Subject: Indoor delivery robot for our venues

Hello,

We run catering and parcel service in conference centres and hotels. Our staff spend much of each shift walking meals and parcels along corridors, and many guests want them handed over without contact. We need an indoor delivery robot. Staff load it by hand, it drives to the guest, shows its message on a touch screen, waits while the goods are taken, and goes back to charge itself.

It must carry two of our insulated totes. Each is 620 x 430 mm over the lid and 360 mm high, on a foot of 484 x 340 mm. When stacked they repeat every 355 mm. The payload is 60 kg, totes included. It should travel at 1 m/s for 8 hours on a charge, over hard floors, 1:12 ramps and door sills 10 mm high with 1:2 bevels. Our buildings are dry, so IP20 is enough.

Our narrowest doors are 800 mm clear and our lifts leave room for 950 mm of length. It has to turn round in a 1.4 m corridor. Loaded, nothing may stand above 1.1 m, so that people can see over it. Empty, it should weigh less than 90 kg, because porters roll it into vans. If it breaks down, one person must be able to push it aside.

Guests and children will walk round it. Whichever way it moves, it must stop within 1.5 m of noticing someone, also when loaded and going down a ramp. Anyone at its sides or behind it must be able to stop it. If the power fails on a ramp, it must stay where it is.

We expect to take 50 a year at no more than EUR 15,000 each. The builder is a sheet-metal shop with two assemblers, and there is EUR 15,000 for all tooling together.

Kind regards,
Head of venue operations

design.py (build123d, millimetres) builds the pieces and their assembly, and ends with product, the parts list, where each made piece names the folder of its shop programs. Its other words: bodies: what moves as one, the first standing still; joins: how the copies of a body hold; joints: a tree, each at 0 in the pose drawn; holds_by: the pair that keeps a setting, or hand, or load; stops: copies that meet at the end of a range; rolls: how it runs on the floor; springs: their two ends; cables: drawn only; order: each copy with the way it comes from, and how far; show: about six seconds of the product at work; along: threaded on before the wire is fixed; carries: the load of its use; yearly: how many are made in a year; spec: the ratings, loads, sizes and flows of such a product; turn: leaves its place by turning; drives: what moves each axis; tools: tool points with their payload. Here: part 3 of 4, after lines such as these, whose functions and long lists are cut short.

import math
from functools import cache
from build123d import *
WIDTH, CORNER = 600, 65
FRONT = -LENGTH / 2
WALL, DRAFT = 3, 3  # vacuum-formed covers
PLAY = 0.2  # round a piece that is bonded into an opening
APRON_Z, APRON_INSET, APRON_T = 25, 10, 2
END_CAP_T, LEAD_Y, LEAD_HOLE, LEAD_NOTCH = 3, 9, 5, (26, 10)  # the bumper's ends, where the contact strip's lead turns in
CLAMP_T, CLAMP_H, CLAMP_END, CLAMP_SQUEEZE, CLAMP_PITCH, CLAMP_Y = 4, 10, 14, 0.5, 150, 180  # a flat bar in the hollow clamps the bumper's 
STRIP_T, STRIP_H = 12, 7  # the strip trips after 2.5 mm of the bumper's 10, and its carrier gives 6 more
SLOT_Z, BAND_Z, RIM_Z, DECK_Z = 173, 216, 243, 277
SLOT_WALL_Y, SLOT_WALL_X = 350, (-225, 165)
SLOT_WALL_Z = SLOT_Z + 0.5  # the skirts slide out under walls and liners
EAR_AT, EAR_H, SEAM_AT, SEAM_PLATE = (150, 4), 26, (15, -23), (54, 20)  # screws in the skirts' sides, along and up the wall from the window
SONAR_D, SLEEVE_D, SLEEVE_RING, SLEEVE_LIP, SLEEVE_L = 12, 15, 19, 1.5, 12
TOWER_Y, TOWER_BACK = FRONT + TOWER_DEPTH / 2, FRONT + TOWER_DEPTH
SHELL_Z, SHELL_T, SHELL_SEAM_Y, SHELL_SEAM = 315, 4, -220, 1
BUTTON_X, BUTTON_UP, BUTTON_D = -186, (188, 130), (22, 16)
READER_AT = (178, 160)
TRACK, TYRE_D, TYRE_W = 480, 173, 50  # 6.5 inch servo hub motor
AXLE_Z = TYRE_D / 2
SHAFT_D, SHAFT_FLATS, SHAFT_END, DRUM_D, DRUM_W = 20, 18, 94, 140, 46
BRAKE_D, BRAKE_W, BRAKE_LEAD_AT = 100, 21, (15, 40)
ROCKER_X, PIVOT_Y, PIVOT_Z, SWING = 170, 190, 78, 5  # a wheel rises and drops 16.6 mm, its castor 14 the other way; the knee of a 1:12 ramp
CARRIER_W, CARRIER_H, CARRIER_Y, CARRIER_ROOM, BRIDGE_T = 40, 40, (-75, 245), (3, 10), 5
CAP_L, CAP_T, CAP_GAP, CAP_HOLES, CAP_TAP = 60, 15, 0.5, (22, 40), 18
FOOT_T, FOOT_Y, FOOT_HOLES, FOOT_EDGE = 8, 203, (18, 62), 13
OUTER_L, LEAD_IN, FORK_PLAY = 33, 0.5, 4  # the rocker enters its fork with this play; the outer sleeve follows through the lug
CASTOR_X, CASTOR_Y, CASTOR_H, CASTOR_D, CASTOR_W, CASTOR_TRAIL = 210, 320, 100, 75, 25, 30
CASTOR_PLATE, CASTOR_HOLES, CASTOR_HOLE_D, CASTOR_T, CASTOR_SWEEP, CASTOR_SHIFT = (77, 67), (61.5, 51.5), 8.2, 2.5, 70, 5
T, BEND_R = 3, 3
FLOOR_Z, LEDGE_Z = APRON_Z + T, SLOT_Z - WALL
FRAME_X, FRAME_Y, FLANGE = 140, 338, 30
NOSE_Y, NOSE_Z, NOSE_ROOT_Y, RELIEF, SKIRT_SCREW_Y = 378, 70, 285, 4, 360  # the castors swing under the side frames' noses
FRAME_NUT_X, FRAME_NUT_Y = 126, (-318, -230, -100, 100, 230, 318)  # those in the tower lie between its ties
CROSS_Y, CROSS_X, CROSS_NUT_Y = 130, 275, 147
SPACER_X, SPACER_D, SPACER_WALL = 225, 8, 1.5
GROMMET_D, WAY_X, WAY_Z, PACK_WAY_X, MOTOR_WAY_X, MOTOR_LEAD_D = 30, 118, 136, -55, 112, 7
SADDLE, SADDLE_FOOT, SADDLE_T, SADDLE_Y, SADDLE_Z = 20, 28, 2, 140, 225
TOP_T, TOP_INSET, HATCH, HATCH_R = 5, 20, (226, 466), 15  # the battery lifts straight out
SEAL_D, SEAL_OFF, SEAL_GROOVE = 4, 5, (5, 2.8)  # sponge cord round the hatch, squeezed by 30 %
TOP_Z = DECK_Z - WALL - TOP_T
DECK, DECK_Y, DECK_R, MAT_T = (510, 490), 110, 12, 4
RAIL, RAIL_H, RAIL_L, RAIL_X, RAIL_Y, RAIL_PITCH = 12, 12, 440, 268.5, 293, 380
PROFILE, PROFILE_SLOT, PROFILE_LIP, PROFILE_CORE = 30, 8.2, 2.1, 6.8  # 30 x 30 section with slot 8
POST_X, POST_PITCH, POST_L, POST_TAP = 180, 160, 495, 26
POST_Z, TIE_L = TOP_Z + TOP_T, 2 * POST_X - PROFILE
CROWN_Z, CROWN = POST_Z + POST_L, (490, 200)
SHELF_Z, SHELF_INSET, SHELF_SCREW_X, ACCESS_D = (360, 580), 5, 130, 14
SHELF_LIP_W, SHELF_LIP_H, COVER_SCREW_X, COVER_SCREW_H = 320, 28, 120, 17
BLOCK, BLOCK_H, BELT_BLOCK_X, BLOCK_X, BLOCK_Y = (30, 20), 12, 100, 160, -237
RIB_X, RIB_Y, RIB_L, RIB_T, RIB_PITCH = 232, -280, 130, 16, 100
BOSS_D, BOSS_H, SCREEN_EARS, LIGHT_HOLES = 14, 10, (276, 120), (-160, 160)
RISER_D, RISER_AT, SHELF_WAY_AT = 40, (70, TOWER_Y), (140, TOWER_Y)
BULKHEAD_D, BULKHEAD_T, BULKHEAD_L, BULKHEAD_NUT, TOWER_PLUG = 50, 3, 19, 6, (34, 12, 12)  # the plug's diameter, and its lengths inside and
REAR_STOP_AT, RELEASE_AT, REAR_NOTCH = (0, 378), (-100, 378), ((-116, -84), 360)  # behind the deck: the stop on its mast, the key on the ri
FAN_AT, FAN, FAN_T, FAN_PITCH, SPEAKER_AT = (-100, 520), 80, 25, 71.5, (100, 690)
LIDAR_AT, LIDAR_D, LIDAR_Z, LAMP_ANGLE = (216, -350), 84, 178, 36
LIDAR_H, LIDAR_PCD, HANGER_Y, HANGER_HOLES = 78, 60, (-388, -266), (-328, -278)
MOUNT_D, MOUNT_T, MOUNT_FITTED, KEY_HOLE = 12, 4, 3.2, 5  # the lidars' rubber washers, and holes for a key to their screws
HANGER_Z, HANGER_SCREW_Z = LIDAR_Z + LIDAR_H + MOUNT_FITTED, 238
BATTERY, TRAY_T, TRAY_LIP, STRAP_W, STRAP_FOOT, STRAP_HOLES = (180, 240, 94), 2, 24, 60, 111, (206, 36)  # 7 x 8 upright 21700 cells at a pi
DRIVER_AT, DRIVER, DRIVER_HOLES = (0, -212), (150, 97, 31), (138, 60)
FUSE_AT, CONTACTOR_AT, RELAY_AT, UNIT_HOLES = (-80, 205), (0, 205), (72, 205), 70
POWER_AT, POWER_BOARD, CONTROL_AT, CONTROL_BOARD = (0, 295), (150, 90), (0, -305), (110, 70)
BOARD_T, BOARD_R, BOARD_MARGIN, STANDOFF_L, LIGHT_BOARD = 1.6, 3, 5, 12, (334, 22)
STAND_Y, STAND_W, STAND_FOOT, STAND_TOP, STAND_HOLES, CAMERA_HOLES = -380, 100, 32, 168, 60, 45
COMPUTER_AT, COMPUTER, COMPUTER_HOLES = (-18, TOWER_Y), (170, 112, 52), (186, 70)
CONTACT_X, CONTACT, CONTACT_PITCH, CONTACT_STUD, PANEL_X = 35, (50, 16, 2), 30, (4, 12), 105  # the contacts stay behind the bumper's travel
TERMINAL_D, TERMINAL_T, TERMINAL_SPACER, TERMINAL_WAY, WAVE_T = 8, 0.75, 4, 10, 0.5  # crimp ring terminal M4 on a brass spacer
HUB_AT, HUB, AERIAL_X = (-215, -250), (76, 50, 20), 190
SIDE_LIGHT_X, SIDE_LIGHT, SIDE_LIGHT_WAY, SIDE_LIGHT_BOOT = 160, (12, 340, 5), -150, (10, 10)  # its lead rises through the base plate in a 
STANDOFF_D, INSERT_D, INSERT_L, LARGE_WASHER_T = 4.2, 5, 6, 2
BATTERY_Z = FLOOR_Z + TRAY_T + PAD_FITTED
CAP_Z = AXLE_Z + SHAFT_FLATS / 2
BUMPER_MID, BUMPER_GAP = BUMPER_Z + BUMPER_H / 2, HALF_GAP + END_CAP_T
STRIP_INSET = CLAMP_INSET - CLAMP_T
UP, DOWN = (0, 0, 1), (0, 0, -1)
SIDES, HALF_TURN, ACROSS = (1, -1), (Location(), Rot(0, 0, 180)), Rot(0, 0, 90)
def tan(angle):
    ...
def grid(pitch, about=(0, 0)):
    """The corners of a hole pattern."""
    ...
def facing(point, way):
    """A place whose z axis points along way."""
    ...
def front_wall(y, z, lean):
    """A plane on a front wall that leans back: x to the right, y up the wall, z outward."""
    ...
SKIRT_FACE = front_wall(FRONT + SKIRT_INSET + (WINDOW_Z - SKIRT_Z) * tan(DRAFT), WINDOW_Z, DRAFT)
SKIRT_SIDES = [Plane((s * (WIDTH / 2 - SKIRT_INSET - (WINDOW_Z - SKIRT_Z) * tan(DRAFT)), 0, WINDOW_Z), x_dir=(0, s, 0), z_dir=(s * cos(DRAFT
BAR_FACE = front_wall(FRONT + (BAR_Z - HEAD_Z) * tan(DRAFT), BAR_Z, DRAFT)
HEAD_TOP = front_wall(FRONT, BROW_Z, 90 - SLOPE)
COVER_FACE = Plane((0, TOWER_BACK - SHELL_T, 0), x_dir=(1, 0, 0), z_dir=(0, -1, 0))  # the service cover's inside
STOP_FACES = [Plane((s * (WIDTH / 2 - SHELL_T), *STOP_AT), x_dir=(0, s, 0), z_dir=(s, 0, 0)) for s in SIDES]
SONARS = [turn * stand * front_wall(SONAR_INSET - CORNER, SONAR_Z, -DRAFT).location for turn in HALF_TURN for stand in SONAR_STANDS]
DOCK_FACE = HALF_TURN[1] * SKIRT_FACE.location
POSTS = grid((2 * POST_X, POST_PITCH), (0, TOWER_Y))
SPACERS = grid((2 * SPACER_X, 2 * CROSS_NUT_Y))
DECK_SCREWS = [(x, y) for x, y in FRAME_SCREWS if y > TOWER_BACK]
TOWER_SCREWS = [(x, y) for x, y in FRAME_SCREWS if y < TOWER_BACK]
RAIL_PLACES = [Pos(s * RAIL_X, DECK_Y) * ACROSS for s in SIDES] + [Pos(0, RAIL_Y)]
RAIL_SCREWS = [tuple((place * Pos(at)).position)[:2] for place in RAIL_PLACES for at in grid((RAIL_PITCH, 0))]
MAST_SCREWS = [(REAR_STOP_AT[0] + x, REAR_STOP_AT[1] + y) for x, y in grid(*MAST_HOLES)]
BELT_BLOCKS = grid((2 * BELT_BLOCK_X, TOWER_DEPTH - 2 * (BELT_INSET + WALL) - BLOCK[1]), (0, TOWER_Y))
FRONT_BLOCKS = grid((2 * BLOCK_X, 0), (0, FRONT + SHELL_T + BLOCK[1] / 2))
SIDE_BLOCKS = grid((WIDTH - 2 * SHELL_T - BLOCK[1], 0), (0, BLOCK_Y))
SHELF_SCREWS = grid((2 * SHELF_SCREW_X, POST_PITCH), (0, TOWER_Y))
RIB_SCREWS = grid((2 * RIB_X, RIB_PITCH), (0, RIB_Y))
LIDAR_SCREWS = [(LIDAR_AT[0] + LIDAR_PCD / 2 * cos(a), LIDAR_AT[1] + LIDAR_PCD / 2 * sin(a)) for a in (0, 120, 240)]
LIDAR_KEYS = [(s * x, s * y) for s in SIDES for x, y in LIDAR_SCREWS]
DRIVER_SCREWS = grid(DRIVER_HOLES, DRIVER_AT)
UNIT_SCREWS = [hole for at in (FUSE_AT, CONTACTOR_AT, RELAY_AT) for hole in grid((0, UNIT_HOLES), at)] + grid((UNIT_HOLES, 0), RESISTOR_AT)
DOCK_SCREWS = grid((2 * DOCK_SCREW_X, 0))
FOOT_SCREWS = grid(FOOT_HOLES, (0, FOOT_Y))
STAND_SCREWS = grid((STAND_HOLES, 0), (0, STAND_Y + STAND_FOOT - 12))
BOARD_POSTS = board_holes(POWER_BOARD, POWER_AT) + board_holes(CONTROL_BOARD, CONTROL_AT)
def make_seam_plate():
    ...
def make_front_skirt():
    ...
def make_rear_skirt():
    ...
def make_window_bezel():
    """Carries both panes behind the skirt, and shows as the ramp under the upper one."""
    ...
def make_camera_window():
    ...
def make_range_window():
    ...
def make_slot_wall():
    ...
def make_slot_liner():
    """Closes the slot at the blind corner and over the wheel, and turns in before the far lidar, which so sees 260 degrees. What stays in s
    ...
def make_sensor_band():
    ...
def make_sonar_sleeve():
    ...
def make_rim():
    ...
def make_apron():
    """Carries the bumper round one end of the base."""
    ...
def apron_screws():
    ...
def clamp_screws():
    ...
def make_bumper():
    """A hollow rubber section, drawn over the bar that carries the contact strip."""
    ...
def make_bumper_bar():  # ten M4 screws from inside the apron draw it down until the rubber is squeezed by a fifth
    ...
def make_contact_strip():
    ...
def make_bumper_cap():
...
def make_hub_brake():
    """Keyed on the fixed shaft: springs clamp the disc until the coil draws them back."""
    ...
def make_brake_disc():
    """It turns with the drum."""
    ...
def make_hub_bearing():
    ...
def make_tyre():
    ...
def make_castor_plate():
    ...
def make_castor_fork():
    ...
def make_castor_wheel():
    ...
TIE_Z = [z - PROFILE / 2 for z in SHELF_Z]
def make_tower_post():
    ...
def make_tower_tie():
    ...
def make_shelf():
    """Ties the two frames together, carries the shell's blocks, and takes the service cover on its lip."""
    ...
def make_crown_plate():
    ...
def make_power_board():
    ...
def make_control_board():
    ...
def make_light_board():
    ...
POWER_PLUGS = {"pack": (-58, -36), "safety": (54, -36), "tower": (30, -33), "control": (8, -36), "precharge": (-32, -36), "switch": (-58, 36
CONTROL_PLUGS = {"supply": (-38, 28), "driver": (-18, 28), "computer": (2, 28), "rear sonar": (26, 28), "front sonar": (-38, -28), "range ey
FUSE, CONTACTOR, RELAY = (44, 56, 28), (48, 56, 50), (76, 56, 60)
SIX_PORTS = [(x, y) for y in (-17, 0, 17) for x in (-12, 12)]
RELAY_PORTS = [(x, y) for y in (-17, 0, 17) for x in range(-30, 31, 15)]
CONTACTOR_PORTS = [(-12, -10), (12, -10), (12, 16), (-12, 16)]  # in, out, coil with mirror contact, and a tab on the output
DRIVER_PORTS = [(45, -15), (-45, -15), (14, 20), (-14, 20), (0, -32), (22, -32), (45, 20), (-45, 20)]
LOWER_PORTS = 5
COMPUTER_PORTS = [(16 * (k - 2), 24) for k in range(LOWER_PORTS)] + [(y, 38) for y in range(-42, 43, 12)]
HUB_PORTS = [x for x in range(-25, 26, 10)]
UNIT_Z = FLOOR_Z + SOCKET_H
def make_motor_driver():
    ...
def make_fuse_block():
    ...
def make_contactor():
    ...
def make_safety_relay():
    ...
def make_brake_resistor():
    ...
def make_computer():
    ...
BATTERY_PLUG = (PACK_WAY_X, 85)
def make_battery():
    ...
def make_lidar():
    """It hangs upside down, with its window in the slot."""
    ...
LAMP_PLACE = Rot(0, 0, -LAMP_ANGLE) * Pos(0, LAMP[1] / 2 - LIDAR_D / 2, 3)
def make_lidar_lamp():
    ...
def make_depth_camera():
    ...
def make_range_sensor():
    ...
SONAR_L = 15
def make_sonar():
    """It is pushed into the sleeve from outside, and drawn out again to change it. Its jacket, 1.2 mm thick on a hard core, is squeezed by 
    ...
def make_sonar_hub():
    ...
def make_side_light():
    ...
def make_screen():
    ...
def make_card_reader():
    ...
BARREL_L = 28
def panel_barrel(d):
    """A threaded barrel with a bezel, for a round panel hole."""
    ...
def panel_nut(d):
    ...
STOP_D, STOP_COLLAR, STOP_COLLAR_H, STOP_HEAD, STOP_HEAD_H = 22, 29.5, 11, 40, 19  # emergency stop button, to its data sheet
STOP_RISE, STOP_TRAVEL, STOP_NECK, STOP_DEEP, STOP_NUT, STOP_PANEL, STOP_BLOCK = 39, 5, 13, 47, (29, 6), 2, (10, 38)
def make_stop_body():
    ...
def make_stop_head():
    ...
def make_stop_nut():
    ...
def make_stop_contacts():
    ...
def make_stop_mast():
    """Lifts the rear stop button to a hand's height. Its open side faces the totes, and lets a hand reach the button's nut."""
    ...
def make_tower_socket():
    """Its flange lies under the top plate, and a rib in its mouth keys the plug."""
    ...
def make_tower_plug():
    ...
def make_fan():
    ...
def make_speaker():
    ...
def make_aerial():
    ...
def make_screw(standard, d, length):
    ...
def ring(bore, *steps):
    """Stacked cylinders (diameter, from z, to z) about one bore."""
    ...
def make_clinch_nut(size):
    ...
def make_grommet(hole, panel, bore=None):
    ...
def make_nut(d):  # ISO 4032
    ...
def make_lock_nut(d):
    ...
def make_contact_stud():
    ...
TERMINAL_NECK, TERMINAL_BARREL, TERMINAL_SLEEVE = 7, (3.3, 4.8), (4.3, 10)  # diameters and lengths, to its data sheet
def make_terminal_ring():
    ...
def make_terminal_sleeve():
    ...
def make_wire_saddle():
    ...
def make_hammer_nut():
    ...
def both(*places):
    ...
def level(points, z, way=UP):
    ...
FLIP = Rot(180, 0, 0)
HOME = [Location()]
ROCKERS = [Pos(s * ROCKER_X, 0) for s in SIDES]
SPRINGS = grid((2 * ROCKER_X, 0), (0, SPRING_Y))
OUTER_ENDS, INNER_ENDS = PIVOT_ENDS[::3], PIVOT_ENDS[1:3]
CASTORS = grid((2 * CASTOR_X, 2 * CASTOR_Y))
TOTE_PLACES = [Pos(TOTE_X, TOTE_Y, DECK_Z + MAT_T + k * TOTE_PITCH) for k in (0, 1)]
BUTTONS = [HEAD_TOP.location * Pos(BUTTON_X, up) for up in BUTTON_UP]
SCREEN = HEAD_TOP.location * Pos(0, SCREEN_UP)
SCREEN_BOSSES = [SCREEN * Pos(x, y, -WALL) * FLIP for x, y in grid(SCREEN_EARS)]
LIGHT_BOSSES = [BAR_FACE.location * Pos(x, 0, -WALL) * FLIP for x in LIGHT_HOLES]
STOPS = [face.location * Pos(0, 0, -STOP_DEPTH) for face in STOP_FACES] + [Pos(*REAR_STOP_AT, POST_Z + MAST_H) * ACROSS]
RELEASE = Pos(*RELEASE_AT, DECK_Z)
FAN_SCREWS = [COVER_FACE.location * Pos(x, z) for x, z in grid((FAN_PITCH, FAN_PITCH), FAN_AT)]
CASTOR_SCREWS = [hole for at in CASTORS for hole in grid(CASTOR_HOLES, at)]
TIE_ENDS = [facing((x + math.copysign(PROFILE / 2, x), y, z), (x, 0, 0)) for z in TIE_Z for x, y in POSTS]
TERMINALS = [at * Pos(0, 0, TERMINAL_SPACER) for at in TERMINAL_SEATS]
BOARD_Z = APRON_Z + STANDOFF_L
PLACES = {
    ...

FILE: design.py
    "Slot spacer": level(SPACERS, LEDGE_Z),
    "Sensor band": HOME,
    "Slot wall": both(front_wall(WALL - SLOT_WALL_Y, SLOT_WALL_Z, 0).location * Pos(SLOT_WALL_X[0], 0)),
    "Slot liner": both(Location()),
    "Sonar sleeve": [at * Pos(0, 0, 2 * PLAY) for at in SONARS],  # bedded in adhesive
    "Sonar": [at * Pos(0, 0, SLEEVE_LIP - 0.3) for at in SONARS],
    "Sonar hub": both(Pos(*HUB_AT, BAND_Z + WALL)),
    "Lidar hanger": both(Location()),
    "Lidar washer": level(LIDAR_KEYS, HANGER_Z - (MOUNT_T + MOUNT_FITTED) / 2),
    "Lidar": both(Pos(*LIDAR_AT, LIDAR_Z)),
    "Lidar lamp": both(Pos(*LIDAR_AT, LIDAR_Z) * LAMP_PLACE),
    "Top plate": [Pos(0, 0, TOP_Z)],
    "Hatch seal": [Pos(0, 0, POST_Z - SEAL_GROOVE[1])],
    "Tower socket": level([RISER_AT], TOP_Z),
    "Socket nut": level([RISER_AT], POST_Z),
    "Tower plug": level([RISER_AT], TOP_Z - BULKHEAD_T),
    "Rim": HOME,
    "Release key": [RELEASE],
    "Cargo deck": [Pos(0, 0, POST_Z)],
    "Deck mat": [Pos(0, 0, DECK_Z)],
    "Tote rail": [Pos(0, 0, DECK_Z) * place for place in RAIL_PLACES],
    "Stop mast": [Pos(*REAR_STOP_AT, POST_Z)],
    "Tower post": level(POSTS, POST_Z),
    "Tower tie": [Pos(-TIE_L / 2, TOWER_Y + s * POST_PITCH / 2, z) * Rot(0, 90, 0) for z in TIE_Z for s in SIDES],
    "Tie washer": TIE_ENDS,
    "Hammer nut": [at for z in SHELF_Z for at in level(sorted(SHELF_SCREWS, key=lambda p: -p[1]), z - PROFILE_LIP)],
    "Shelf": [Pos(0, 0, z) for z in SHELF_Z],
    "Crown plate": [Pos(0, 0, CROWN_Z)],
    "Tower grommet": [Pos(*SHELF_WAY_AT, z + T) for z in (*SHELF_Z, CROWN_Z)],
    "Computer": level([COMPUTER_AT], SHELF_Z[0] + T),
    "Aerial": level(grid((2 * AERIAL_X, 0), (0, TOWER_Y)), CROWN_Z + T),
    "Belt": [Pos(0, TOWER_Y) * turn for turn in HALF_TURN],
    "Cover block": [Pos(x, y, DECK_Z) * HALF_TURN[y > TOWER_Y] for x, y in sorted(BELT_BLOCKS, key=lambda p: p[1])]
    + [Pos(x, y, z + T) * Rot(0, 0, turn) for z in SHELF_Z for (x, y), turn in zip(FRONT_BLOCKS + SIDE_BLOCKS, (0, 0, 90, -90))],
    "Tower shell": HOME,
    "Stop well": [face.location for face in STOP_FACES],
    "Stop body": STOPS,
    "Stop head": STOPS,
    "Stop nut": [at * Pos(0, 0, STOP_PANEL - WALL) for at in STOPS],
    "Stop contacts": STOPS,
    "Head": [BAR_FACE.location],
    "Head rib": level(grid((2 * RIB_X, 0), (0, RIB_Y)), CROWN_Z + T),
    "Boss": SCREEN_BOSSES + LIGHT_BOSSES,
    "Insert": [at * Pos(0, 0, BOSS_H) for at in SCREEN_BOSSES + LIGHT_BOSSES] + level(RIB_SCREWS, CROWN_Z + T, DOWN),
    "Screen": [SCREEN],
    "Power button": BUTTONS[:1],
    "Reset button": BUTTONS[1:],
    "Card reader": [HEAD_TOP.location * Pos(*READER_AT, -WALL)],
    "Light bar": [BAR_FACE.location * Pos(0, 0, -WALL)],
    "Light board": [BAR_FACE.location * Pos(0, 0, -WALL - BOSS_H - BOARD_T)],
    "Service cover": HOME,
    "Fan": [COVER_FACE.location * Pos(FAN_AT)],
    "Fan nut": [at * Pos(0, 0, FAN_T) for at in FAN_SCREWS],
    "Speaker": [COVER_FACE.location * Pos(SPEAKER_AT)],
    "Tote": TOTE_PLACES,
    "Tote collar": [at * Pos(0, 0, TOTE_H - TOTE_COLLAR) for at in TOTE_PLACES],
    "Tote lid": [at * Pos(0, 0, TOTE_H) for at in TOTE_PLACES],
}


def on_each(sheet, seats):
    return [(f"{sheet}-{k}", place * seat) for k, place in enumerate(PLACES[sheet], 1) for seat in seats]


def under_frames(points):
    return [(f"Side frame-{1 + (x < 0)}", facing((x, y, TOP_Z - T), DOWN)) for x, y in points]

# Screws that go into self-clinching nuts: thread, length, thickness under the head, and each nut's sheet and seat
CLINCHED = {
    "Skirt": (4, 10, T + WALL, on_each("Side frame", level(grid((0, 2 * SKIRT_SCREW_Y), (FRAME_NUT_X, 0)), LEDGE_Z - T, DOWN)) + on_each("Cross member", [at * Pos(0, 0, -T) * FLIP for at in EAR_SEATS])
              + on_each("Dock bracket", [SKIRT_FACE.location * Pos(x, y, -WALL - T) * FLIP for x, y in DOCK_SCREWS])),
    "Seam": (4, 10, T + WALL, on_each("Seam plate", level(grid((2 * SEAM_AT[0], 0)), 0, DOWN))),
    "Bridge": (6, 12, T + BRIDGE_T, on_each("Cross member", level(grid((2 * ROCKER_X, 0), (0, CROSS_NUT_Y)), LEDGE_Z - T, DOWN))),
    "Spacer": (4, 55, BAND_Z + WALL - LEDGE_Z + T, on_each("Cross member", level(grid((2 * SPACER_X, 0), (0, CROSS_NUT_Y)), LEDGE_Z - T, DOWN))),
    "Apron": (6, 10, T + APRON_T, on_each("Base plate", [at * Pos(0, 0, -T - APRON_T) * FLIP for at in both(*apron_screws())])),
    "Strap": (5, 10, T + 2 * TRAY_T, on_each("Base plate", level(grid(STRAP_HOLES), APRON_Z, DOWN))),
    "Unit": (4, 8, 2 * T, on_each("Base plate", level(DRIVER_SCREWS + UNIT_SCREWS + STAND_SCREWS, APRON_Z, DOWN))),
    "Frame": (6, 12, T + TOP_T, under_frames(TOWER_SCREWS)),
    "Deck": (6, 16, 2 * T + TOP_T, under_frames(DECK_SCREWS)),
    "Hanger": (5, 10, 2 * T, on_each("Lidar hanger", [facing((FRAME_X + 2 * T, y, HANGER_SCREW_Z), (1, 0, 0)) for y in HANGER_HOLES])),
    "Belt": (4, 25, TOP_T + WALL + BLOCK_H, on_each("Top plate", level(BELT_BLOCKS, 0, DOWN))),
    "Rail": (4, 25, TOP_T + WALL + RAIL_H, on_each("Top plate", level(RAIL_SCREWS, 0, DOWN))),
    "Mast": (5, 12, TOP_T + T, on_each("Top plate", level(MAST_SCREWS, 0, DOWN))),
    "Block": (4, 20, T + BLOCK_H, on_each("Shelf", level(FRONT_BLOCKS + SIDE_BLOCKS, 0, DOWN))),
    "Cover": (4, 10, T + SHELL_T, on_each("Shelf", [facing((s * COVER_SCREW_X, TOWER_BACK - SHELL_T - T, COVER_SCREW_H), (0, -1, 0)) for s in SIDES])),
    "Computer": (4, 8, 2 * T, on_each("Shelf", level(grid(COMPUTER_HOLES, COMPUTER_AT), 0, DOWN))[:4]),
}

# All screws: thread, length and places. Those without a lock nut or wave washer have a pre-applied thread lock, and M4 screws and nuts that bear on plastic get 0.5 N m.
SCREWS = {
    **{f"{use} screw": (d, length, [seat * Pos(0, 0, -grip) * FLIP for _, seat in seats]) for use, (d, length, grip, seats) in CLINCHED.items()},
    "Castor screw": (8, 25, level(CASTOR_SCREWS, CASTOR_H - CASTOR_T, DOWN)),
    "Pivot screw": (10, 80, [at * Pos(0, 0, OUTER_L) for at in OUTER_ENDS]),
    "Foot screw": (6, 20, [rocker * at for rocker in ROCKERS for at in level(FOOT_SCREWS, CASTOR_H + FOOT_T)]),
    "Seat screw": (6, 16, level(SPRINGS, LEDGE_Z + BRIDGE_T)),
    "Cap screw": (6, 30, [rocker * at for rocker in ROCKERS for at in level(grid(CAP_HOLES), CAP_Z + CAP_T)]),
    "Board screw": (3, 8, level(BOARD_POSTS, BOARD_Z + BOARD_T)),
    "Eye screw": (3, 8, [STAND_FACE.location * Pos(x, z, -T) * FLIP for x, z in EYE_SCREWS]),
    "Bumper screw": (4, 8, both(*[at * Pos(0, 0, -APRON_T) * FLIP for at in clamp_screws()])),
    "Lidar screw": (4, 12, both(*level(LIDAR_SCREWS, HANGER_Z + T))),
    "Post screw": (8, 25, level(POSTS, TOP_Z, DOWN) + level(POSTS, CROWN_Z + T)),
    "Tie screw": (8, 50, [at * Pos(0, 0, LARGE_WASHER_T) for at in TIE_ENDS]),
    "Shelf screw": (5, 10, [at for z in SHELF_Z for at in level(SHELF_SCREWS, z + T)]),
    "Boss screw": (4, 8, [at * Pos(0, 0, BOSS_H + 2) for at in SCREEN_BOSSES] + [at * Pos(0, 0, BOSS_H + BOARD_T) for at in LIGHT_BOSSES]),
    "Head screw": (4, 8, level(RIB_SCREWS, CROWN_Z, DOWN)),
    "Fan screw": (4, 35, [at * Pos(0, 0, -SHELL_T) * FLIP for at in FAN_SCREWS]),
}
PLACES.update({name: places for name, (_, _, places) in SCREWS.items()})
PLACES.update({f"{use} nut": [seat for _, seat in row[3]] for use, row in CLINCHED.items()})


def standard_of(screw):
    return "ISO4762" if screw in ("Cap screw", "Foot screw", "Pivot screw", "Spacer screw") else "ISO7380"


def copies(name, piece=None):
    """The placed copies of a piece; screws and self-clinching nuts come from their tables."""
    if piece is None:
        piece = make_screw(standard_of(name), *SCREWS[name][:2]) if name in SCREWS else make_clinch_nut(CLINCHED[name.split()[0]][0])
    return [place * piece for place in PLACES[name]]


if __name__ == "__main__":
    assembly = Compound(children=[
        *copies("Base plate", make_base_plate()),  # Base plate
        *copies("Cross member", make_cross_member()),  # Cross member
        *copies("Side frame", make_side_frame()),  # Side frame
        *copies("Pivot lug", make_pivot_lug()),  # Pivot lug
        *copies("Castor bracket", make_castor_bracket()),  # Castor bracket
        *copies("Dock bracket", make_dock_bracket()),  # Dock bracket
        *copies("Castor plate", make_castor_plate()),  # Castor plate
        *copies("Castor fork", make_castor_fork()),  # Castor fork
        *copies("Castor wheel", make_castor_wheel()),  # Castor wheel
        *copies("Castor nut", make_lock_nut(8)),  # Castor nut
        *copies("Buffer", make_buffer()),  # Buffer
        *copies("Wheel carrier", make_wheel_carrier()),  # Wheel carrier
        *copies("Bush", make_bush()),  # Bush
        *copies("Pivot sleeve", make_pivot_sleeve()),  # Pivot sleeve
        *copies("Outer sleeve", make_outer_sleeve()),  # Outer sleeve
        *copies("Pivot nut", make_lock_nut(10)),  # Pivot nut
        *copies("Castor foot", make_castor_foot()),  # Castor foot
        *copies("Shaft cap", make_shaft_cap()),  # Shaft cap
        *copies("Hub stator", make_hub_stator()),  # Hub stator
        *copies("Hub rotor", make_hub_rotor()),  # Hub rotor
        *copies("Hub brake", make_hub_brake()),  # Hub brake
        *copies("Brake disc", make_brake_disc()),  # Brake disc
        *copies("Hub bearing", make_hub_bearing()),  # Hub bearing
        *copies("Tyre", make_tyre()),  # Tyre
        *copies("Spring", make_spring()),  # Spring
        *copies("Spring seat", make_spring_seat()),  # Spring seat
        *copies("Post bridge", make_post_bridge()),  # Post bridge
        *copies("Frame grommet", make_grommet(GROMMET_D, T)),  # Frame grommet
        *copies("Motor grommet", make_grommet(GROMMET_D, T, MOTOR_LEAD_D)),  # Motor grommet
        *copies("Wire saddle", make_wire_saddle()),  # Wire saddle
        *copies("Side light", make_side_light()),  # Side light
        *copies("Battery tray", make_battery_tray()),  # Battery tray
        *copies("Battery pad", make_battery_pad()),  # Battery pad
        *copies("Battery", make_battery()),  # Battery
        *copies("Battery strap", make_battery_strap()),  # Battery strap
        *copies("Motor driver", make_motor_driver()),  # Motor driver
        *copies("Fuse block", make_fuse_block()),  # Fuse block
        *copies("Contactor", make_contactor()),  # Contactor
        *copies("Safety relay", make_safety_relay()),  # Safety relay
        *copies("Brake resistor", make_brake_resistor()),  # Brake resistor
        *copies("Standoff", ring(3, (STANDOFF_D, 0, STANDOFF_L))),  # Standoff
        *copies("Power board", make_power_board()),  # Power board
        *copies("Control board", make_control_board()),  # Control board
        *copies("Camera stand", make_camera_stand()),  # Camera stand
        *copies("Depth camera", make_depth_camera()),  # Depth camera
        *copies("Range sensor", make_range_sensor()),  # Range sensor
        *copies("Apron", make_apron()),  # Apron
        *copies("Bumper", make_bumper()),  # Bumper
        *copies("Bumper bar", make_bumper_bar()),  # Bumper bar
        *copies("Contact strip", make_contact_strip()),  # Contact strip
        *copies("Bumper cap", make_bumper_cap()),  # Bumper cap
        *copies("Front skirt", make_front_skirt()),  # Front skirt
        *copies("Window bezel", make_window_bezel()),  # Window bezel
        *copies("Camera window", make_camera_window()),  # Camera window
        *copies("Range window", make_range_window()),  # Range window
        *copies("Rear skirt", make_rear_skirt()),  # Rear skirt
        *copies("Seam plate", make_seam_plate()),  # Seam plate
        *copies("Dock contact", make_dock_contact()),  # Dock contact
        *copies("Contact stud", make_contact_stud()),  # Contact stud
        *copies("Contact nut", make_lock_nut(4)),  # Contact nut
        *copies("Terminal spacer", ring(4.3, (TERMINAL_D, 0, TERMINAL_SPACER))),  # Terminal spacer
        *copies("Terminal ring", make_terminal_ring()),  # Terminal ring
        *copies("Terminal sleeve", make_terminal_sleeve()),  # Terminal sleeve
        *copies("Terminal washer", ring(4.3, (9, 0, WAVE_T))),  # Terminal washer
        *copies("Terminal nut", make_nut(4)),  # Terminal nut
        *copies("Main switch", panel_barrel(BUTTON_D[0])),  # Main switch
        *copies("Charging socket", panel_barrel(BUTTON_D[1])),  # Charging socket
        *copies("Panel nut M22", panel_nut(BUTTON_D[0])),  # Panel nut M22
        *copies("Panel nut M16", panel_nut(BUTTON_D[1])),  # Panel nut M16
        *copies("Slot spacer", make_slot_spacer()),  # Slot spacer
        *copies("Sensor band", make_sensor_band()),  # Sensor band
        *copies("Slot wall", make_slot_wall()),  # Slot wall
        *copies("Slot liner", make_slot_liner()),  # Slot liner
        *copies("Sonar sleeve", make_sonar_sleeve()),  # Sonar sleeve
        *copies("Sonar", make_sonar()),  # Sonar
        *copies("Sonar hub", make_sonar_hub()),  # Sonar hub
        *copies("Lidar hanger", make_lidar_hanger()),  # Lidar hanger
        *copies("Lidar washer", make_lidar_washer()),  # Lidar washer
        *copies("Lidar", make_lidar()),  # Lidar
        *copies("Lidar lamp", make_lidar_lamp()),  # Lidar lamp
        *copies("Top plate", make_top_plate()),  # Top plate
        *copies("Hatch seal", make_hatch_seal()),  # Hatch seal
        *copies("Tower socket", make_tower_socket()),  # Tower socket
        *copies("Socket nut", ring(RISER_D, (BULKHEAD_D, 0, BULKHEAD_NUT))),  # Socket nut
        *copies("Tower plug", make_tower_plug()),  # Tower plug
        *copies("Rim", make_rim()),  # Rim
        *copies("Release key", panel_barrel(BUTTON_D[1])),  # Release key
        *copies("Cargo deck", make_cargo_deck()),  # Cargo deck
        *copies("Deck mat", make_deck_mat()),  # Deck mat
        *copies("Tote rail", make_tote_rail()),  # Tote rail
        *copies("Tower post", make_tower_post()),  # Tower post
        *copies("Tower tie", make_tower_tie()),  # Tower tie
        *copies("Tie washer", ring(8.4, (24, 0, LARGE_WASHER_T))),  # Tie washer
        *copies("Hammer nut", make_hammer_nut()),  # Hammer nut
        *copies("Shelf", make_shelf()),  # Shelf
        *copies("Crown plate", make_crown_plate()),  # Crown plate
        *copies("Tower grommet", make_grommet(RISER_D, T)),  # Tower grommet
        *copies("Computer", make_computer()),  # Computer
        *copies("Aerial", make_aerial()),  # Aerial
        *copies("Belt", make_belt()),  # Belt
        *copies("Cover block", make_cover_block()),  # Cover block
        *copies("Tower shell", make_tower_shell()),  # Tower shell
        *copies("Stop well", make_stop_well()),  # Stop well
        *copies("Stop mast", make_stop_mast()),  # Stop mast
        *copies("Stop body", make_stop_body()),  # Stop body
        *copies("Stop head", make_stop_head()),  # Stop head
        *copies("Stop nut", make_stop_nut()),  # Stop nut
        *copies("Stop contacts", make_stop_contacts()),  # Stop contacts
        *copies("Head", make_head()),  # Head
        *copies("Head rib", make_head_rib()),  # Head rib
        *copies("Boss", make_boss()),  # Boss
        *copies("Insert", ring(4, (INSERT_D, -INSERT_L, 0))),  # Insert
        *copies("Screen", make_screen()),  # Screen
        *copies("Power button", panel_barrel(BUTTON_D[0])),  # Power button
        *copies("Reset button", panel_barrel(BUTTON_D[1])),  # Reset button
        *copies("Card reader", make_card_reader()),  # Card reader
        *copies("Light bar", make_light_bar()),  # Light bar
        *copies("Light board", make_light_board()),  # Light board
        *copies("Service cover", make_service_cover()),  # Service cover
        *copies("Fan", make_fan()),  # Fan
        *copies("Fan nut", make_lock_nut(4)),  # Fan nut
        *copies("Speaker", make_speaker()),  # Speaker
        *copies("Tote", make_tote()),  # Tote
        *copies("Tote collar", make_tote_collar()),  # Tote collar
        *copies("Tote lid", make_tote_lid()),  # Tote lid
        *copies("Skirt screw"),  # Skirt screw
        *copies("Seam screw"),  # Seam screw
        *copies("Bridge screw"),  # Bridge screw
        *copies("Spacer screw"),  # Spacer screw
        *copies("Apron screw"),  # Apron screw
        *copies("Strap screw"),  # Strap screw
        *copies("Unit screw"),  # Unit screw
        *copies("Frame screw"),  # Frame screw
        *copies("Deck screw"),  # Deck screw
        *copies("Hanger screw"),  # Hanger screw
        *copies("Belt screw"),  # Belt screw
        *copies("Rail screw"),  # Rail screw
        *copies("Mast screw"),  # Mast screw
        *copies("Block screw"),  # Block screw
        *copies("Cover screw"),  # Cover screw
        *copies("Computer screw"),  # Computer screw
        *copies("Castor screw"),  # Castor screw
        *copies("Pivot screw"),  # Pivot screw
        *copies("Foot screw"),  # Foot screw
        *copies("Seat screw"),  # Seat screw
        *copies("Cap screw"),  # Cap screw
        *copies("Board screw"),  # Board screw
        *copies("Eye screw"),  # Eye screw
        *copies("Bumper screw"),  # Bumper screw
        *copies("Lidar screw"),  # Lidar screw
        *copies("Post screw"),  # Post screw
        *copies("Tie screw"),  # Tie screw
        *copies("Shelf screw"),  # Shelf screw
        *copies("Boss screw"),  # Boss screw
        *copies("Head screw"),  # Head screw
        *copies("Fan screw"),  # Fan screw
        *copies("Skirt nut"),  # Skirt nut
        *copies("Seam nut"),  # Seam nut
        *copies("Bridge nut"),  # Bridge nut
        *copies("Spacer nut"),  # Spacer nut
        *copies("Apron nut"),  # Apron nut
        *copies("Strap nut"),  # Strap nut
        *copies("Unit nut"),  # Unit nut
        *copies("Frame nut"),  # Frame nut
        *copies("Deck nut"),  # Deck nut
        *copies("Hanger nut"),  # Hanger nut
        *copies("Belt nut"),  # Belt nut
        *copies("Rail nut"),  # Rail nut
        *copies("Mast nut"),  # Mast nut
        *copies("Block nut"),  # Block nut
        *copies("Cover nut"),  # Cover nut
        *copies("Computer nut"),  # Computer nut
    ])


# ---------------------------------------------------------------- Helpers for the product's lists


def named(piece, first=1, last=None):
    return [f"{piece}-{k}" for k in range(first, (last or len(PLACES[piece])) + 1)]


def xyz(vector):
    return [round(v, 4) + 0.0 for v in vector]


def put(names, travel=40, way=None):
    """Steps that bring copies in from way, or each along its own z axis."""
    ways = {}
    for name in [names] if isinstance(names, str) else names:
        piece, _, k = name.rpartition("-")
        ways.setdefault(tuple(xyz(way or PLACES[piece][int(k) - 1].z_axis.direction)), []).append(name)
    return [{"put": some, "from": list(direction), "travel": travel} for direction, some in ways.items()]


def group(name, first, *steps, way=UP, travel=300):
    """Builds a group aside on its first copies, and puts it in."""
    return [{"group": name, "steps": [{"put": [first] if isinstance(first, str) else first}, *(s for some in steps for s in some)]}, {"put": [f"@{name}"], "from": xyz(way), "travel": travel}]


CLINCH_NUTS = [(f"{use} nut-{k}", sheet) for use, row in CLINCHED.items() for k, (sheet, _) in enumerate(row[3], 1)]


def nuts(sheet):
    return put([nut for nut, host in CLINCH_NUTS if host == sheet], 8)


def seam_plate(k):
    """Screws a seam plate inside the skirt half that brings it."""
    return [*group(f"seam {k}", f"Seam plate-{k}", nuts(f"Seam plate-{k}"), way=-SKIRT_SIDES[k - 1].z_dir, travel=20), *put(f"Seam screw-{2 * k}")]


def rocker(k):
    """It comes from behind with its inner sleeve, in the middle of the fork's play, and is pushed against the side frame."""
    name = f"{HANDS[k - 1]} rocker"
    built = group(name, f"Wheel carrier-{k}", put(named("Bush", 2 * k - 1, 2 * k), 15), put(f"Pivot sleeve-{k}", 30))[0]
    return [built, {"put": [f"@{name}"], "path": [[SIDES[k - 1] * FORK_PLAY / 2, 0, 0], [0, 500, 0]]}]


def bumper(k):
    """The rubber is drawn over bar and strip, and screwed to the apron on the bench."""
    out, count = Vector(0, -SIDES[k - 1], 0), len(clamp_screws())
    return group(f"bumper {k}", f"Bumper bar-{k}", put(f"Contact strip-{k}", 440, out), [{"put": [f"Bumper-{k}"], "along": f"Bumper bar-{k}"}], put(f"Apron-{k}", 440, -out),
                 put(named("Bumper screw", count * (k - 1) + 1, count * k), 20), put(named("Bumper cap", 2 * k - 1, 2 * k), 10, -out), way=out, travel=440)


def dock_contact(k):
    return group(f"contact {k}", f"Dock contact-{k}", put(named("Contact stud", 3 * k - 2, 3 * k), 15, DOCK_FACE.z_axis.direction), way=DOCK_FACE.z_axis.direction, travel=20)


def stop_button(k):
    inward = -STOPS[k - 1].z_axis.direction
    return [*put([f"Stop body-{k}", f"Stop head-{k}"], 60), *put(f"Stop nut-{k}", 20, inward), *put(f"Stop contacts-{k}", 20, inward)]


def boss(k):
    return [*group(f"boss {k}", f"Boss-{k}", put(f"Insert-{k}", 10), way=-PLACES["Boss"][k - 1].z_axis.direction, travel=20), *put(f"Boss screw-{k}", 15)]


def joined(how, names, hosts):
    """Joins each copy to its host; the hosts share the copies in equal runs."""
    hosts = [hosts] if isinstance(hosts, str) else hosts
    return [[name, hosts[k * len(hosts) // len(names)], how] for k, name in enumerate(names)]


def made(material, finish, *names, **words):
    return {name: {"folder": name.lower().replace(" ", "_"), "material": material, "finish": finish, **words} for name in names}


def bought(name, material, finish, grams, **words):
    return {"bought": name, "material": material, "finish": finish, "grams": grams, **words}


def thread(d, pitch, start, end, male=False):
    return {"male": male, "d": d, "pitch": pitch, "from": xyz(start), "to": xyz(end)}


def barrel_thread(d):
    return [thread(d, 1, (0, 0, -BARREL_L), (0, 0, -0.5), male=True)]


def lead(d, finish, *corners, start="chassis"):
    """A cable along straight runs, rounded at each corner to four diameters where the runs allow."""
    points = [Vector(p) for p in corners]
    runs = [b - a for a, b in zip(points, points[1:])]
    halves = [0, *(tan(a.get_angle(b) / 2) for a, b in zip(runs, runs[1:])), 0]
    room = [(run.length - 0.4) / max(a + b, 1e-6) for run, a, b in zip(runs, halves, halves[1:])]
    through = [[start, xyz(points[0]), xyz(runs[0].normalized())]]
    for k in range(1, len(runs)):
        reach = halves[k] * min(4 * d, room[k - 1], room[k])
        if reach > 0.05:
            through += [["chassis", xyz(points[k] + run.normalized() * (s * reach)), xyz(run.normalized())] for s, run in ((-1, runs[k - 1]), (1, runs[k]))]
    return {"d": d, "finish": finish, "through": [*through, ["chassis", xyz(points[-1]), xyz(runs[-1].normalized())]]}


def twin(*corners):
    """Two single cores side by side."""
    return [lead(1.6, finish, *[Vector(p) + Vector(0.7, 0.7, 0.8) * s for p in corners]) for s, finish in zip(SIDES, ("red plastic", "black plastic"))]


def over(a, b, z, *by):
    """From one upright socket over the height z to another."""
    return [a, (a[0], a[1], z), *[(x, y, z) for x, y in by], (b[0], b[1], z), b]


def port(at, size, ports, k):
    return at[0] + ports[k][0], at[1] + ports[k][1], UNIT_Z + size[2]


RELAY_USES = ("right brake", "driver", "control", "left brake", "strips", "contactor", "driver logic", "front lidar", "side stops", "reset", "rear lidar", "release", "rear stop", "supply", "pilot")
RELAY_PORT = {use: port(RELAY_AT, RELAY, RELAY_PORTS, k) for k, use in enumerate(RELAY_USES)}
FUSE_PORT, CONTACTOR_PORT, DRIVER_PORT = ([port(*unit, k) for k in range(len(unit[2]))] for unit in ((FUSE_AT, FUSE, SIX_PORTS), (CONTACTOR_AT, CONTACTOR, CONTACTOR_PORTS), (DRIVER_AT, DRIVER, DRIVER_PORTS)))
POWER, CONTROL = ({name: (at[0] + x, at[1] + y, BOARD_Z + BOARD_T) for name, (x, y) in plugs.items()} for at, plugs in ((POWER_AT, POWER_PLUGS), (CONTROL_AT, CONTROL_PLUGS)))
SOCKET_TOPS = {"safety": (3, 0, 9), "switch": (2.5, 0, 10.5), "tower": (0, -1, 12)}  # from pin 1; these leads end in their plugs on top of the socket
POWER.update({name: tuple(Vector(POWER[name]) + top) for name, top in SOCKET_TOPS.items()})
LANES = [(x, y) for x in (-8, 0, 8) for y in (-8, 0, 8)]  # side by side in the tower's grommets


def lane(k, z, at=SHELF_WAY_AT):
    return at[0] + LANES[k][0], at[1] + LANES[k][1], z


def past_battery(side, k):
    """Forward through the two saddles of a side frame, so that the battery lifts out freely."""
    x, z = side * (FRAME_X - SADDLE_T - SADDLE / 2) + 0.75 * LANES[k][0], SADDLE_Z + 0.75 * LANES[k][1]
    return [(x, s * (SADDLE_Y + 25), z) for s in SIDES]


def forward(start, side, k, end):
    """From a socket at the rear past the battery; end gives the rest of the way from that height."""
    run = past_battery(side, k)
    return [*drop(start, run[0][2])[::-1], *run, *end(run[0][2])]


def to_plug(k, z):
    """From the height z in the base up into the tower's plug."""
    return [lane(k, z, RISER_AT), lane(k, TOP_Z - BULKHEAD_T - TOWER_PLUG[2], RISER_AT)]


def riser(d, finish, k, base, tower):
    """A lead of the base that ends in the tower's plug, and the lead that goes on from the socket."""
    return [lead(d, finish, *base), lead(d, finish, lane(k, TOP_Z + BULKHEAD_L, RISER_AT), lane(k, DECK_Z + 28, RISER_AT), lane(k, SHELF_Z[0] - 24), *tower)]


def to_computer(k, socket):
    """From a lane to the lower row of sockets from below, or to the upper row from above."""
    y, z = COMPUTER_AT[1] + COMPUTER_PORTS[socket][0], SHELF_Z[0] + T + COMPUTER_PORTS[socket][1]
    face = COMPUTER_AT[0] + COMPUTER[0] / 2 + 3
    if socket < LOWER_PORTS:
        return [lane(k, z), (face + 25, y, z), (face, y, z)]
    return [lane(k, SHELF_Z[1] - 35), (face + 25, y, z + 50), (face + 25, y, z), (face, y, z)]


def behind(place, *depths, x=0, y=0):
    return [(place * Pos(x, y, -depth)).position for depth in depths]


def drop(point, z):
    """Over a socket at the height z, and down into it."""
    return [(*tuple(point)[:2], z), point]


def sonar_lead(k):
    """From a probe of the front band to its hub; the rear ones are the same, turned half round."""
    turn, k = HALF_TURN[k // 6], k % 6
    root, bend = behind(SONARS[k], SONAR_L - SLEEVE_LIP + 0.3, SONAR_L + 7)
    x, y, z, height = HUB_AT[0] + HUB_PORTS[(3, 2, 5, 4, 1, 0)[k]], HUB_AT[1] - HUB[1] / 2 - 3, BAND_Z + WALL + HUB[2] / 2, RIM_Z + 5 + 2.5 * (k % 4)
    by = [(WIDTH / 2 - CORNER, FRONT + 15, height), (x, FRONT + 15, height)] if k in (2, 3) else [(x, bend.Y, height)] if k < 2 else []
    return lead(2, "grey plastic", *[(turn * Pos(p)).position for p in (root, bend, (bend.X, bend.Y, height), *by, (x, y - 45, height), (x, y - 15, z), (x, y, z))])


def motor_lead(k):
    s = SIDES[k]
    x, socket = s * MOTOR_WAY_X, DRIVER_PORT[k]
    return lead(MOTOR_LEAD_D, "black rubber", (s * (TRACK / 2 - SHAFT_END), 0, AXLE_Z), (x, 0, AXLE_Z), (x, -CROSS_NUT_Y - 15, AXLE_Z), (x, socket[1], 112), *drop(socket, 112), start=f"{HANDS[k]} carrier")


def brake_lead(k):
    s, (y, up) = SIDES[k], BRAKE_LEAD_AT
    x, z = s * (WAY_X - 6), WAY_Z + 2
    socket = RELAY_PORT[f"{HANDS[k]} brake"]
    return lead(4, "yellow plastic", (s * (TRACK / 2 + BRAKE_FACE - BRAKE_W), s * y, AXLE_Z + up), (x, s * y, AXLE_Z + up), (x, CROSS_Y - 40, z), (x, CROSS_NUT_Y + 10, z), *drop(socket, z), start=f"{HANDS[k]} carrier")


def side_light_lead(k):
    x, z = SIDES[k] * SIDE_LIGHT_X, 62 + 6 * k
    socket = CONTROL[f"{HANDS[k]} light"]
    return lead(4, "grey plastic", (x, SIDE_LIGHT_WAY, APRON_Z + SIDE_LIGHT_BOOT[1]), (x, SIDE_LIGHT_WAY, z), (0.6 * x, SIDE_LIGHT_WAY, z), (0.6 * x, CONTROL_AT[1], z), (socket[0], CONTROL_AT[1], z), *drop(socket, z))


def strip_tail(side, end):
    """From an end of a contact strip in through the bumper's back and the apron's notch."""
    x = side * (WIDTH / 2 - STRIP_INSET + STRIP_T / 2)
    return [(x, end * CLAMP_END, BUMPER_MID), (x, end * LEAD_Y, BUMPER_MID), (side * STRIP_WAY_X, end * LEAD_Y, BUMPER_MID)]


def lidar_tail(k, z, x):
    """At the height z from a lidar's back in through the side frame, as far as x."""
    return [(HALF_TURN[k] * Pos(*at, z)).position for at in ((LIDAR_AT[0], LIDAR_AT[1] + LIDAR_D / 2), (LIDAR_AT[0], LIDAR_WAY_Y), (x, LIDAR_WAY_Y))]

def dock_lead(k):
    way = [(TERMINALS[k] * Pos(x, 0, TERMINAL_BARREL[0] / 2)).position for x in (TERMINAL_NECK + TERMINAL_SLEEVE[1], 30)]
    return lead(3, ("red plastic", "black plastic")[k], *way, *drop(Vector(POWER["dock"]) + (4 * k, 0), way[1].Z))


HANDS, STOP_NAMES = ("left", "right"), ("stop", "right stop", "rear stop")
CORNERS = ("rear left", "front left", "rear right", "front right")
HUB_MOTOR = "servo hub motor 6.5 inch, brushless, 24 V, 6 N m rated, 18 N m peak, 4096-count encoder, spring-applied brake 10 N m (12 W to open, 4 W to hold, bears 32 V), IP65"
CASTOR = "swivel castor, top plate 77 x 67, 75 x 25 polyurethane, 75 kg"
LIDAR = "2D lidar 905 nm, 25 m, 270 degrees, with 16 switched protective fields to 3 m on two safety outputs, 40 mm resolution, 0.1 s, 24 V 4 W that bears 32 V"
TOWER_CONNECTOR = "keyed bulkhead connector M40 with bayonet plug: 2 power contacts 10 A, 3 screened data inserts, 12 signal contacts"
STOP_BUTTON = "emergency stop button 22 mm, 40 mm head, twist release, 2 NC"
TERMINAL = "crimp ring terminal M4, red, 0.5-1.5 mm2"
TOTE = "insulated tote 620 x 430 x 360 with lid"
WHITE, GREY, BLACK, ORANGE = "#e9e9ec paint", "#4b4d50 paint", "#17191c paint", "#e2471f plastic"
STRIP_WAY_X, PILOT_UP = CROSS_X + 6, 4.5
PLUG_Y, PLUG_Z, HUB_Z = BATTERY_PLUG[1] + 10, BATTERY_Z + BATTERY[2] + 9, BAND_Z + WALL + HUB[2] / 2
LIDAR_WAY_Y, DATA_Z, FIELD_Z = -245, 234, 226
POWER_WAY, REAR_SONAR_RUN, REAR_LIDAR_RUN = grid((0, 2 * (CROSS_NUT_Y + 5)), (-WAY_X - 2, 0)), past_battery(1, 1), past_battery(-1, 2)
DECK_EDGE = [0, DECK_Y - DECK[1] / 2, POST_Z]

product = {
    "name": "Indoor delivery robot",
    "yearly": 50,
    "pieces": {
        **made("mild steel S235", "#2c2e31 paint", "Base plate", "Cross member", "Side frame", "Pivot lug", "Castor bracket", "Dock bracket", "Apron", "Battery tray", "Battery strap"),
        **made("mild steel S235", "zinc steel", "Post bridge", "Castor foot", "Bumper bar"),
        **made("aluminium 5052-H32", "aluminium", "Top plate", "Cargo deck", "Shelf", "Crown plate", "Lidar hanger", "Camera stand", "Seam plate"),
        **made("aluminium 6061-T6", "aluminium", "Wheel carrier", "Shaft cap", "Tote rail", "Slot spacer", "Sonar sleeve", "Spring seat"),
        **made("aluminium 5052-H32", "#f2c200 paint", "Stop mast"),
        **made("aluminium 6063-T6", "aluminium", "Tower post", "Tower tie"),
        **made("case-hardening steel 16MnCr5", "steel", "Pivot sleeve", "Outer sleeve"),
        **made("spring steel", "blackened steel", "Spring"),
        **made("brass C260", "nickel", "Dock contact"),
        **made("rubber NR", "black rubber", "Buffer", "Lidar washer", "Deck mat"),
        **made("foam", "black rubber", "Battery pad"),
        **made("rubber EPDM", "black rubber", "Bumper", "Bumper cap"),
        **made("ABS", WHITE, "Front skirt", "Rear skirt", "Slot wall", "Rim", "Tower shell", "Service cover"),
        **made("ABS", GREY, "Slot liner", "Sensor band", "Belt"),
        **made("PC-ABS", BLACK, "Head"),
        **made("ABS", "white plastic", "Window bezel", "Cover block", "Boss"),
        **made("PETG", "white plastic", "Head rib"),
        **made("ABS", "yellow plastic", "Stop well"),
        **made("acrylic", "#15151a plastic", "Camera window", "Range window"),  # clear to infrared
        **made("acrylic", "#d2fbfb plastic", "Light bar"),  # opal
        **made("FR4", "green plastic", "Power board", "Control board"),
        **made("FR4", "white plastic", "Light board"),
        "Hub stator": bought(HUB_MOTOR, "steel", "steel", 1650),
        "Hub rotor": bought(HUB_MOTOR, "aluminium", "black paint", 1480),
        "Hub brake": bought(HUB_MOTOR, "steel", "zinc steel", 740),
        "Brake disc": bought(HUB_MOTOR, "steel", "steel", 90),
        "Hub bearing": bought(HUB_MOTOR, "steel", "steel", 35),
        "Tyre": bought(HUB_MOTOR, "rubber", "black rubber", 550),
        "Castor plate": bought(CASTOR, "zinc steel", "zinc steel", 153),
        "Castor fork": bought(CASTOR, "zinc steel", "zinc steel", 194),
        "Castor wheel": bought(CASTOR, "rubber", "grey", 87),
        "Bush": bought("flanged sintered bush 16 x 22 x 16, flange 28 x 3", "sintered bronze SINT-A50, oil-soaked", "bronze", 23.6),
        "Battery": bought("lithium-ion pack 7S8P of 21700 cells, 25.2 V, 40 Ah, 20 A, with protection board, 10 k thermistor on a lead and carrying handle", "PVC", "#1f63c4 plastic", 5600),
        "Motor driver": bought("two-channel servo driver for hub motors, 18 to 48 V, 15 A rated and 30 A peak a channel, with brake chopper, CAN, quick-stop input, safe torque off, encoder outputs, "
                               "and a separate input for logic and encoders, 24 V 3 W that bears 32 V", "aluminium", "black paint", 430),
        "Brake resistor": bought("aluminium-housed resistor 2 ohm, 100 W", "aluminium", "aluminium", 150),
        "Fuse block": bought("fuse block 32 V with 30 A main fuse, 7.5 A branch fuse and negative bus bar", "PBT", "black plastic", 90),
        "Contactor": bought("DC contactor 50 A with mirror contact, 24 V coil 3 W that bears 32 V", "PBT", "grey plastic", 190),
        "Safety relay": bought("configurable safety relay 24 V 4 W that bears 32 V, 20 ms, with 16 inputs, a safety-edge input, speed and ramp monitor for two encoders, six safe 2 A outputs, 12 signal outputs, "
                               "and manual or automatic restart for each input", "PA6", "yellow plastic", 360),
        "Computer": bought("fanless computer 12 V 25 W with Wi-Fi, 4G, RS485, audio amplifier and switched 12 V outputs", "aluminium", "dark grey paint", 1350),
        "Lidar": bought(LIDAR, "PC", "#5c0d16 plastic", 520, threads=[thread(4, 0.7, (x - LIDAR_AT[0], y - LIDAR_AT[1], LIDAR_H), (x - LIDAR_AT[0], y - LIDAR_AT[1], LIDAR_H - 10)) for x, y in LIDAR_SCREWS]),
        "Lidar lamp": bought(LIDAR, "PC", "#ff5548 plastic", 2),
        **{name: bought(what, "aluminium", "dark grey paint", grams, threads=[thread(3, 0.5, (x, 0, 0), (x, 0, 8)) for x, _ in grid((CAMERA_HOLES, 0))])
           for name, what, grams in (("Depth camera", "infrared depth camera 79 x 63 degrees, USB 5 V 2 W", 75), ("Range sensor", "infrared range sensor 0.1 to 0.8 m, 5 V 0.2 W", 18))},
        "Sonar": bought("ultrasonic probe 58 kHz in a push-in silicone jacket for a 12 mm bore, sealed, with a plug behind it", "silicone", "dark grey plastic", 4),
        "Sonar hub": bought("ultrasonic controller for six probes, RS485, 12 V 0.5 W", "ABS", "black plastic", 60),
        "Contact strip": bought(f"self-adhesive safety-edge switch on a soft hollow carrier, {STRIP_H} x {STRIP_T}, 24 V, normally open", "TPE", "yellow plastic", 45),
        "Side light": bought("self-adhesive LED strip 340 mm with moulded lead boot, cyan, 12 V 1.5 W", "silicone", "#7ff0f0 plastic", 25),
        "Screen": bought("touch screen 10.1 inch with cover glass, USB-C, 5 W", "glass", "#272a52 plastic", 560),
        "Card reader": bought("self-adhesive NFC card reader, USB 5 V 0.5 W", "ABS", "black plastic", 25),
        "Aerial": bought("self-adhesive puck aerial, Wi-Fi and 4G", "ABS", "black plastic", 30),
        "Fan": bought("axial fan 80 x 80 x 25, 12 V 2 W", "PBT", "black plastic", 80),
        "Speaker": bought("voice loudspeaker 57 mm, plastic cone, 8 ohm, 3 W", "steel", "zinc steel", 45),
        "Power button": bought("lit push button 22 mm, momentary, blue, 12 V", "stainless steel", "#b9b4ff plastic", 28, threads=barrel_thread(22)),
        "Reset button": bought("lit push button 16 mm, momentary, white, 24 V", "stainless steel", "#eef2ff plastic", 16, threads=barrel_thread(16)),
        "Main switch": bought("push switch 22 mm, latching, 30 V 5 A", "stainless steel", "stainless steel", 28, threads=barrel_thread(22)),
        "Release key": bought("key switch 16 mm, spring return, two contacts, 30 V 2 A", "zinc", "chrome", 25, threads=barrel_thread(16)),
        "Charging socket": bought("capped and keyed panel socket 16 mm, 4 poles, 7 A: two to charge, and two pilots that the charger's plug bridges", "zinc", "nickel", 16, threads=barrel_thread(16)),
        **{f"Panel nut M{d}": bought(f"panel nut M{d} x 1", "brass", "nickel", 5, threads=[thread(d, 1, (0, 0, -WALL - 3), (0, 0, -WALL))]) for d in BUTTON_D},
        "Stop body": bought(STOP_BUTTON, "PA6", "yellow plastic", 14, threads=[thread(STOP_D, 1.5, (0, 0, -STOP_NECK), (0, 0, -0.5), male=True)]),
        "Stop nut": bought(STOP_BUTTON, "PA6", "grey plastic", 4, threads=[thread(STOP_D, 1.5, (0, 0, -STOP_PANEL - STOP_NUT[1]), (0, 0, -STOP_PANEL))]),
        "Stop head": bought(STOP_BUTTON, "PA6", "red plastic", 14),
        "Stop contacts": bought(STOP_BUTTON, "PA6", "grey plastic", 28),
        **{name: bought(f"rubber grommet for a {hole} mm hole, {panel} mm panel", "rubber", "black rubber", 6)
           for name, hole, panel in (("Frame grommet", GROMMET_D, T), ("Tower grommet", RISER_D, T))},
        "Tower socket": bought(TOWER_CONNECTOR, "PA6", "black plastic", 45, threads=[thread(RISER_D, 1.5, (0, 0, 0.5), (0, 0, BULKHEAD_L), male=True)]),
        "Socket nut": bought(TOWER_CONNECTOR, "PA6", "black plastic", 6, threads=[thread(RISER_D, 1.5, (0, 0, 0), (0, 0, BULKHEAD_NUT))]),
        "Tower plug": bought(TOWER_CONNECTOR, "PA6", "black plastic", 50),
        "Hatch seal": bought(f"closed-cell EPDM sponge cord {SEAL_D} mm, joined to a ring", "foam", "black rubber", 9),
        "Motor grommet": bought(f"split strain-relief grommet for a {GROMMET_D} mm hole, {MOTOR_LEAD_D} mm cable", "rubber", "black rubber", 8),
        "Wire saddle": bought(f"self-adhesive wire saddle {SADDLE} x {SADDLE}", "PA6", "white plastic", 3),
        "Terminal ring": bought(TERMINAL, "copper, tinned", "tin", 0.56),
        "Terminal sleeve": bought(TERMINAL, "pvc", "red plastic", 0.08),
        "Terminal spacer": bought(f"brass spacer M4 x {TERMINAL_SPACER}, bore 4.3, outside {TERMINAL_D}", "brass", "nickel", 1.2),
        "Tie washer": bought("large or penny washer ISO7093 M8, 24 x 2, zinc steel", "mild steel", "zinc steel", 6.2),
        "Hammer nut": bought("hammer nut for profile 30, slot 8, M5, steel", "steel", "zinc steel", 4, threads=[thread(5, 0.8, (0, 0, 1.6), (0, 0, -4.2))]),
        "Tote": bought(TOTE, "HDPE", ORANGE, 2900, prop=True),
        "Tote collar": bought(TOTE, "HDPE", "#e6d6cc plastic", 250, prop=True),
        "Tote lid": bought(TOTE, "HDPE", "#f0622f plastic", 850, prop=True),
        "Standoff": {"bought": f"STANDOFF M3x{STANDOFF_L}"},
        "Insert": {"bought": f"INSERT M4x{INSERT_L}"},
        "Pivot nut": {"bought": "ISO7040 M10"},
        "Terminal washer": {"bought": "DIN137 M4"},
        "Contact stud": {"bought": f"STUD M{CONTACT_STUD[0]}x{CONTACT_STUD[1]}"},
        "Contact nut": {"bought": "ISO10511 M4"},
        "Terminal nut": {"bought": "ISO4032 M4"},
        "Fan nut": {"bought": "ISO10511 M4"},
        "Castor nut": {"bought": "ISO7040 M8"},
        **{f"{use} nut": {"bought": f"CLINCH M{row[0]}"} for use, row in CLINCHED.items()},
        **{name: {"bought": f"{standard_of(name)} M{d}x{length}", **({"finish": "blackened steel"} if name == "Apron screw" else {})} for name, (d, length, _) in SCREWS.items()},
    },
    "bodies": {
        "chassis": ["Base plate-1"],
        **{f"{hand} carrier": [f"Wheel carrier-{k}", f"Shaft cap-{k}", f"Hub stator-{k}", f"Hub brake-{k}", f"Castor foot-{k}", f"Castor plate-{2 * k - 1}", *named("Bush", 2 * k - 1, 2 * k),
                               *named("Cap screw", 4 * k - 3, 4 * k), *named("Foot screw", 4 * k - 3, 4 * k), *named("Castor screw", 8 * k - 7, 8 * k - 4), *named("Castor nut", 8 * k - 7, 8 * k - 4)] for k, hand in enumerate(HANDS, 1)},
        **{f"{hand} wheel": [f"Hub rotor-{k}", f"Brake disc-{k}", f"Tyre-{k}", *named("Hub bearing", 2 * k - 1, 2 * k)] for k, hand in enumerate(HANDS, 1)},
        **{f"{corner} fork": [f"Castor fork-{k}"] for k, corner in enumerate(CORNERS, 1)},
        **{f"{corner} castor wheel": [f"Castor wheel-{k}"] for k, corner in enumerate(CORNERS, 1)},
        **{f"{name} head": [f"Stop head-{k}"] for k, name in enumerate(STOP_NAMES, 1)},
    },
    "joins": [
        # MIG stitch welds
        *joined("weld", named("Cross member") + named("Side frame") + named("Pivot lug") + named("Castor bracket"), "Base plate-1"),
        *joined("weld", named("Pivot lug"), "Cross member-2"),
        *joined("weld", named("Side frame"), "Dock bracket-1"),
        *joined("weld", named("Castor bracket"), named("Side frame")),
        *[[cross, frame, "weld"] for cross in named("Cross member") for frame in named("Side frame")],
        *[[nut, sheet, "press"] for nut, sheet in CLINCH_NUTS],
        *joined("press", named("Standoff"), "Base plate-1"),
        *joined("press", named("Contact stud"), named("Dock contact")),
        *joined("press", named("Bush"), named("Wheel carrier")),
        *joined("press", named("Sonar"), named("Sonar sleeve")),
        *joined("press", named("Insert", 1, 6), named("Boss")),  # knurled, and melted in with a hot tip
        *joined("press", named("Insert", 7), named("Head rib")),  # melted in likewise
        *joined("glue", named("Buffer", 1, 2) + named("Side light"), "Base plate-1"),
        *joined("glue", named("Wire saddle"), named("Side frame")),
        *joined("glue", named("Buffer", 3), named("Spring seat")),
        *joined("glue", named("Battery pad"), "Battery tray-1"),
        *joined("glue", named("Contact strip"), named("Bumper bar")),
        *joined("glue", named("Bumper cap"), named("Bumper")),  # cyanoacrylate, rubber to rubber; the lead holes are closed with sealant
        *joined("glue", named("Window bezel"), "Front skirt-1"),
        *joined("glue", ["Camera window-1", "Range window-1"], "Window bezel-1"),
        *joined("glue", named("Slot wall") + named("Slot liner") + named("Sonar sleeve") + named("Sonar hub"), "Sensor band-1"),
        *joined("glue", named("Deck mat"), "Cargo deck-1"),
        *joined("glue", named("Aerial"), "Crown plate-1"),
        *joined("glue", named("Cover block", 1, 4), named("Belt")),
        *joined("glue", named("Cover block", 5) + named("Stop well"), "Tower shell-1"),
        *joined("glue", named("Head rib") + named("Boss") + ["Light bar-1", "Card reader-1"], "Head-1"),
        *joined("glue", named("Speaker"), "Service cover-1"),
        ["Tote-1", "Deck mat-1", "rests"],
        ["Tote-2", "Tote lid-1", "rests"],
    ],
    "joints": [
        # A rocker keeps its wheel and its castor down over a sill or the knee of a ramp. With the spring the two wheels carry about 480 N empty and 710 N loaded.
        *[{"name": f"{hand} suspension", "type": "hinge", "on": "chassis", "moves": f"{hand} carrier", "at": [s * ROCKER_X, PIVOT_Y, PIVOT_Z], "axis": [1, 0, 0], "range": [-SWING, SWING]} for hand, s in zip(HANDS, SIDES)],
        *[{"name": f"{hand} wheel", "type": "hinge", "on": f"{hand} carrier", "moves": f"{hand} wheel", "at": [s * TRACK / 2, 0, AXLE_Z], "axis": [1, 0, 0]} for hand, s in zip(HANDS, SIDES)],
        *[{"name": f"{corner} swivel", "type": "hinge", "on": f"{HANDS[x < 0]} carrier" if y > 0 else "chassis", "moves": f"{corner} fork", "at": [x, y, CASTOR_H], "axis": UP} for corner, (x, y) in zip(CORNERS, CASTORS)],
        *[{"name": f"{corner} castor", "type": "hinge", "on": f"{corner} fork", "moves": f"{corner} castor wheel", "at": [x, y + CASTOR_TRAIL, CASTOR_D / 2], "axis": [1, 0, 0]} for corner, (x, y) in zip(CORNERS, CASTORS)],
        *[{"name": name, "type": "slide", "on": "chassis", "moves": f"{name} head", "at": xyz(at.position), "axis": xyz(-at.z_axis.direction), "range": [0, STOP_TRAVEL], "holds_by": [f"Stop head-{k}", f"Stop body-{k}"]}
          for k, (name, at) in enumerate(zip(STOP_NAMES, STOPS), 1)],
    ],
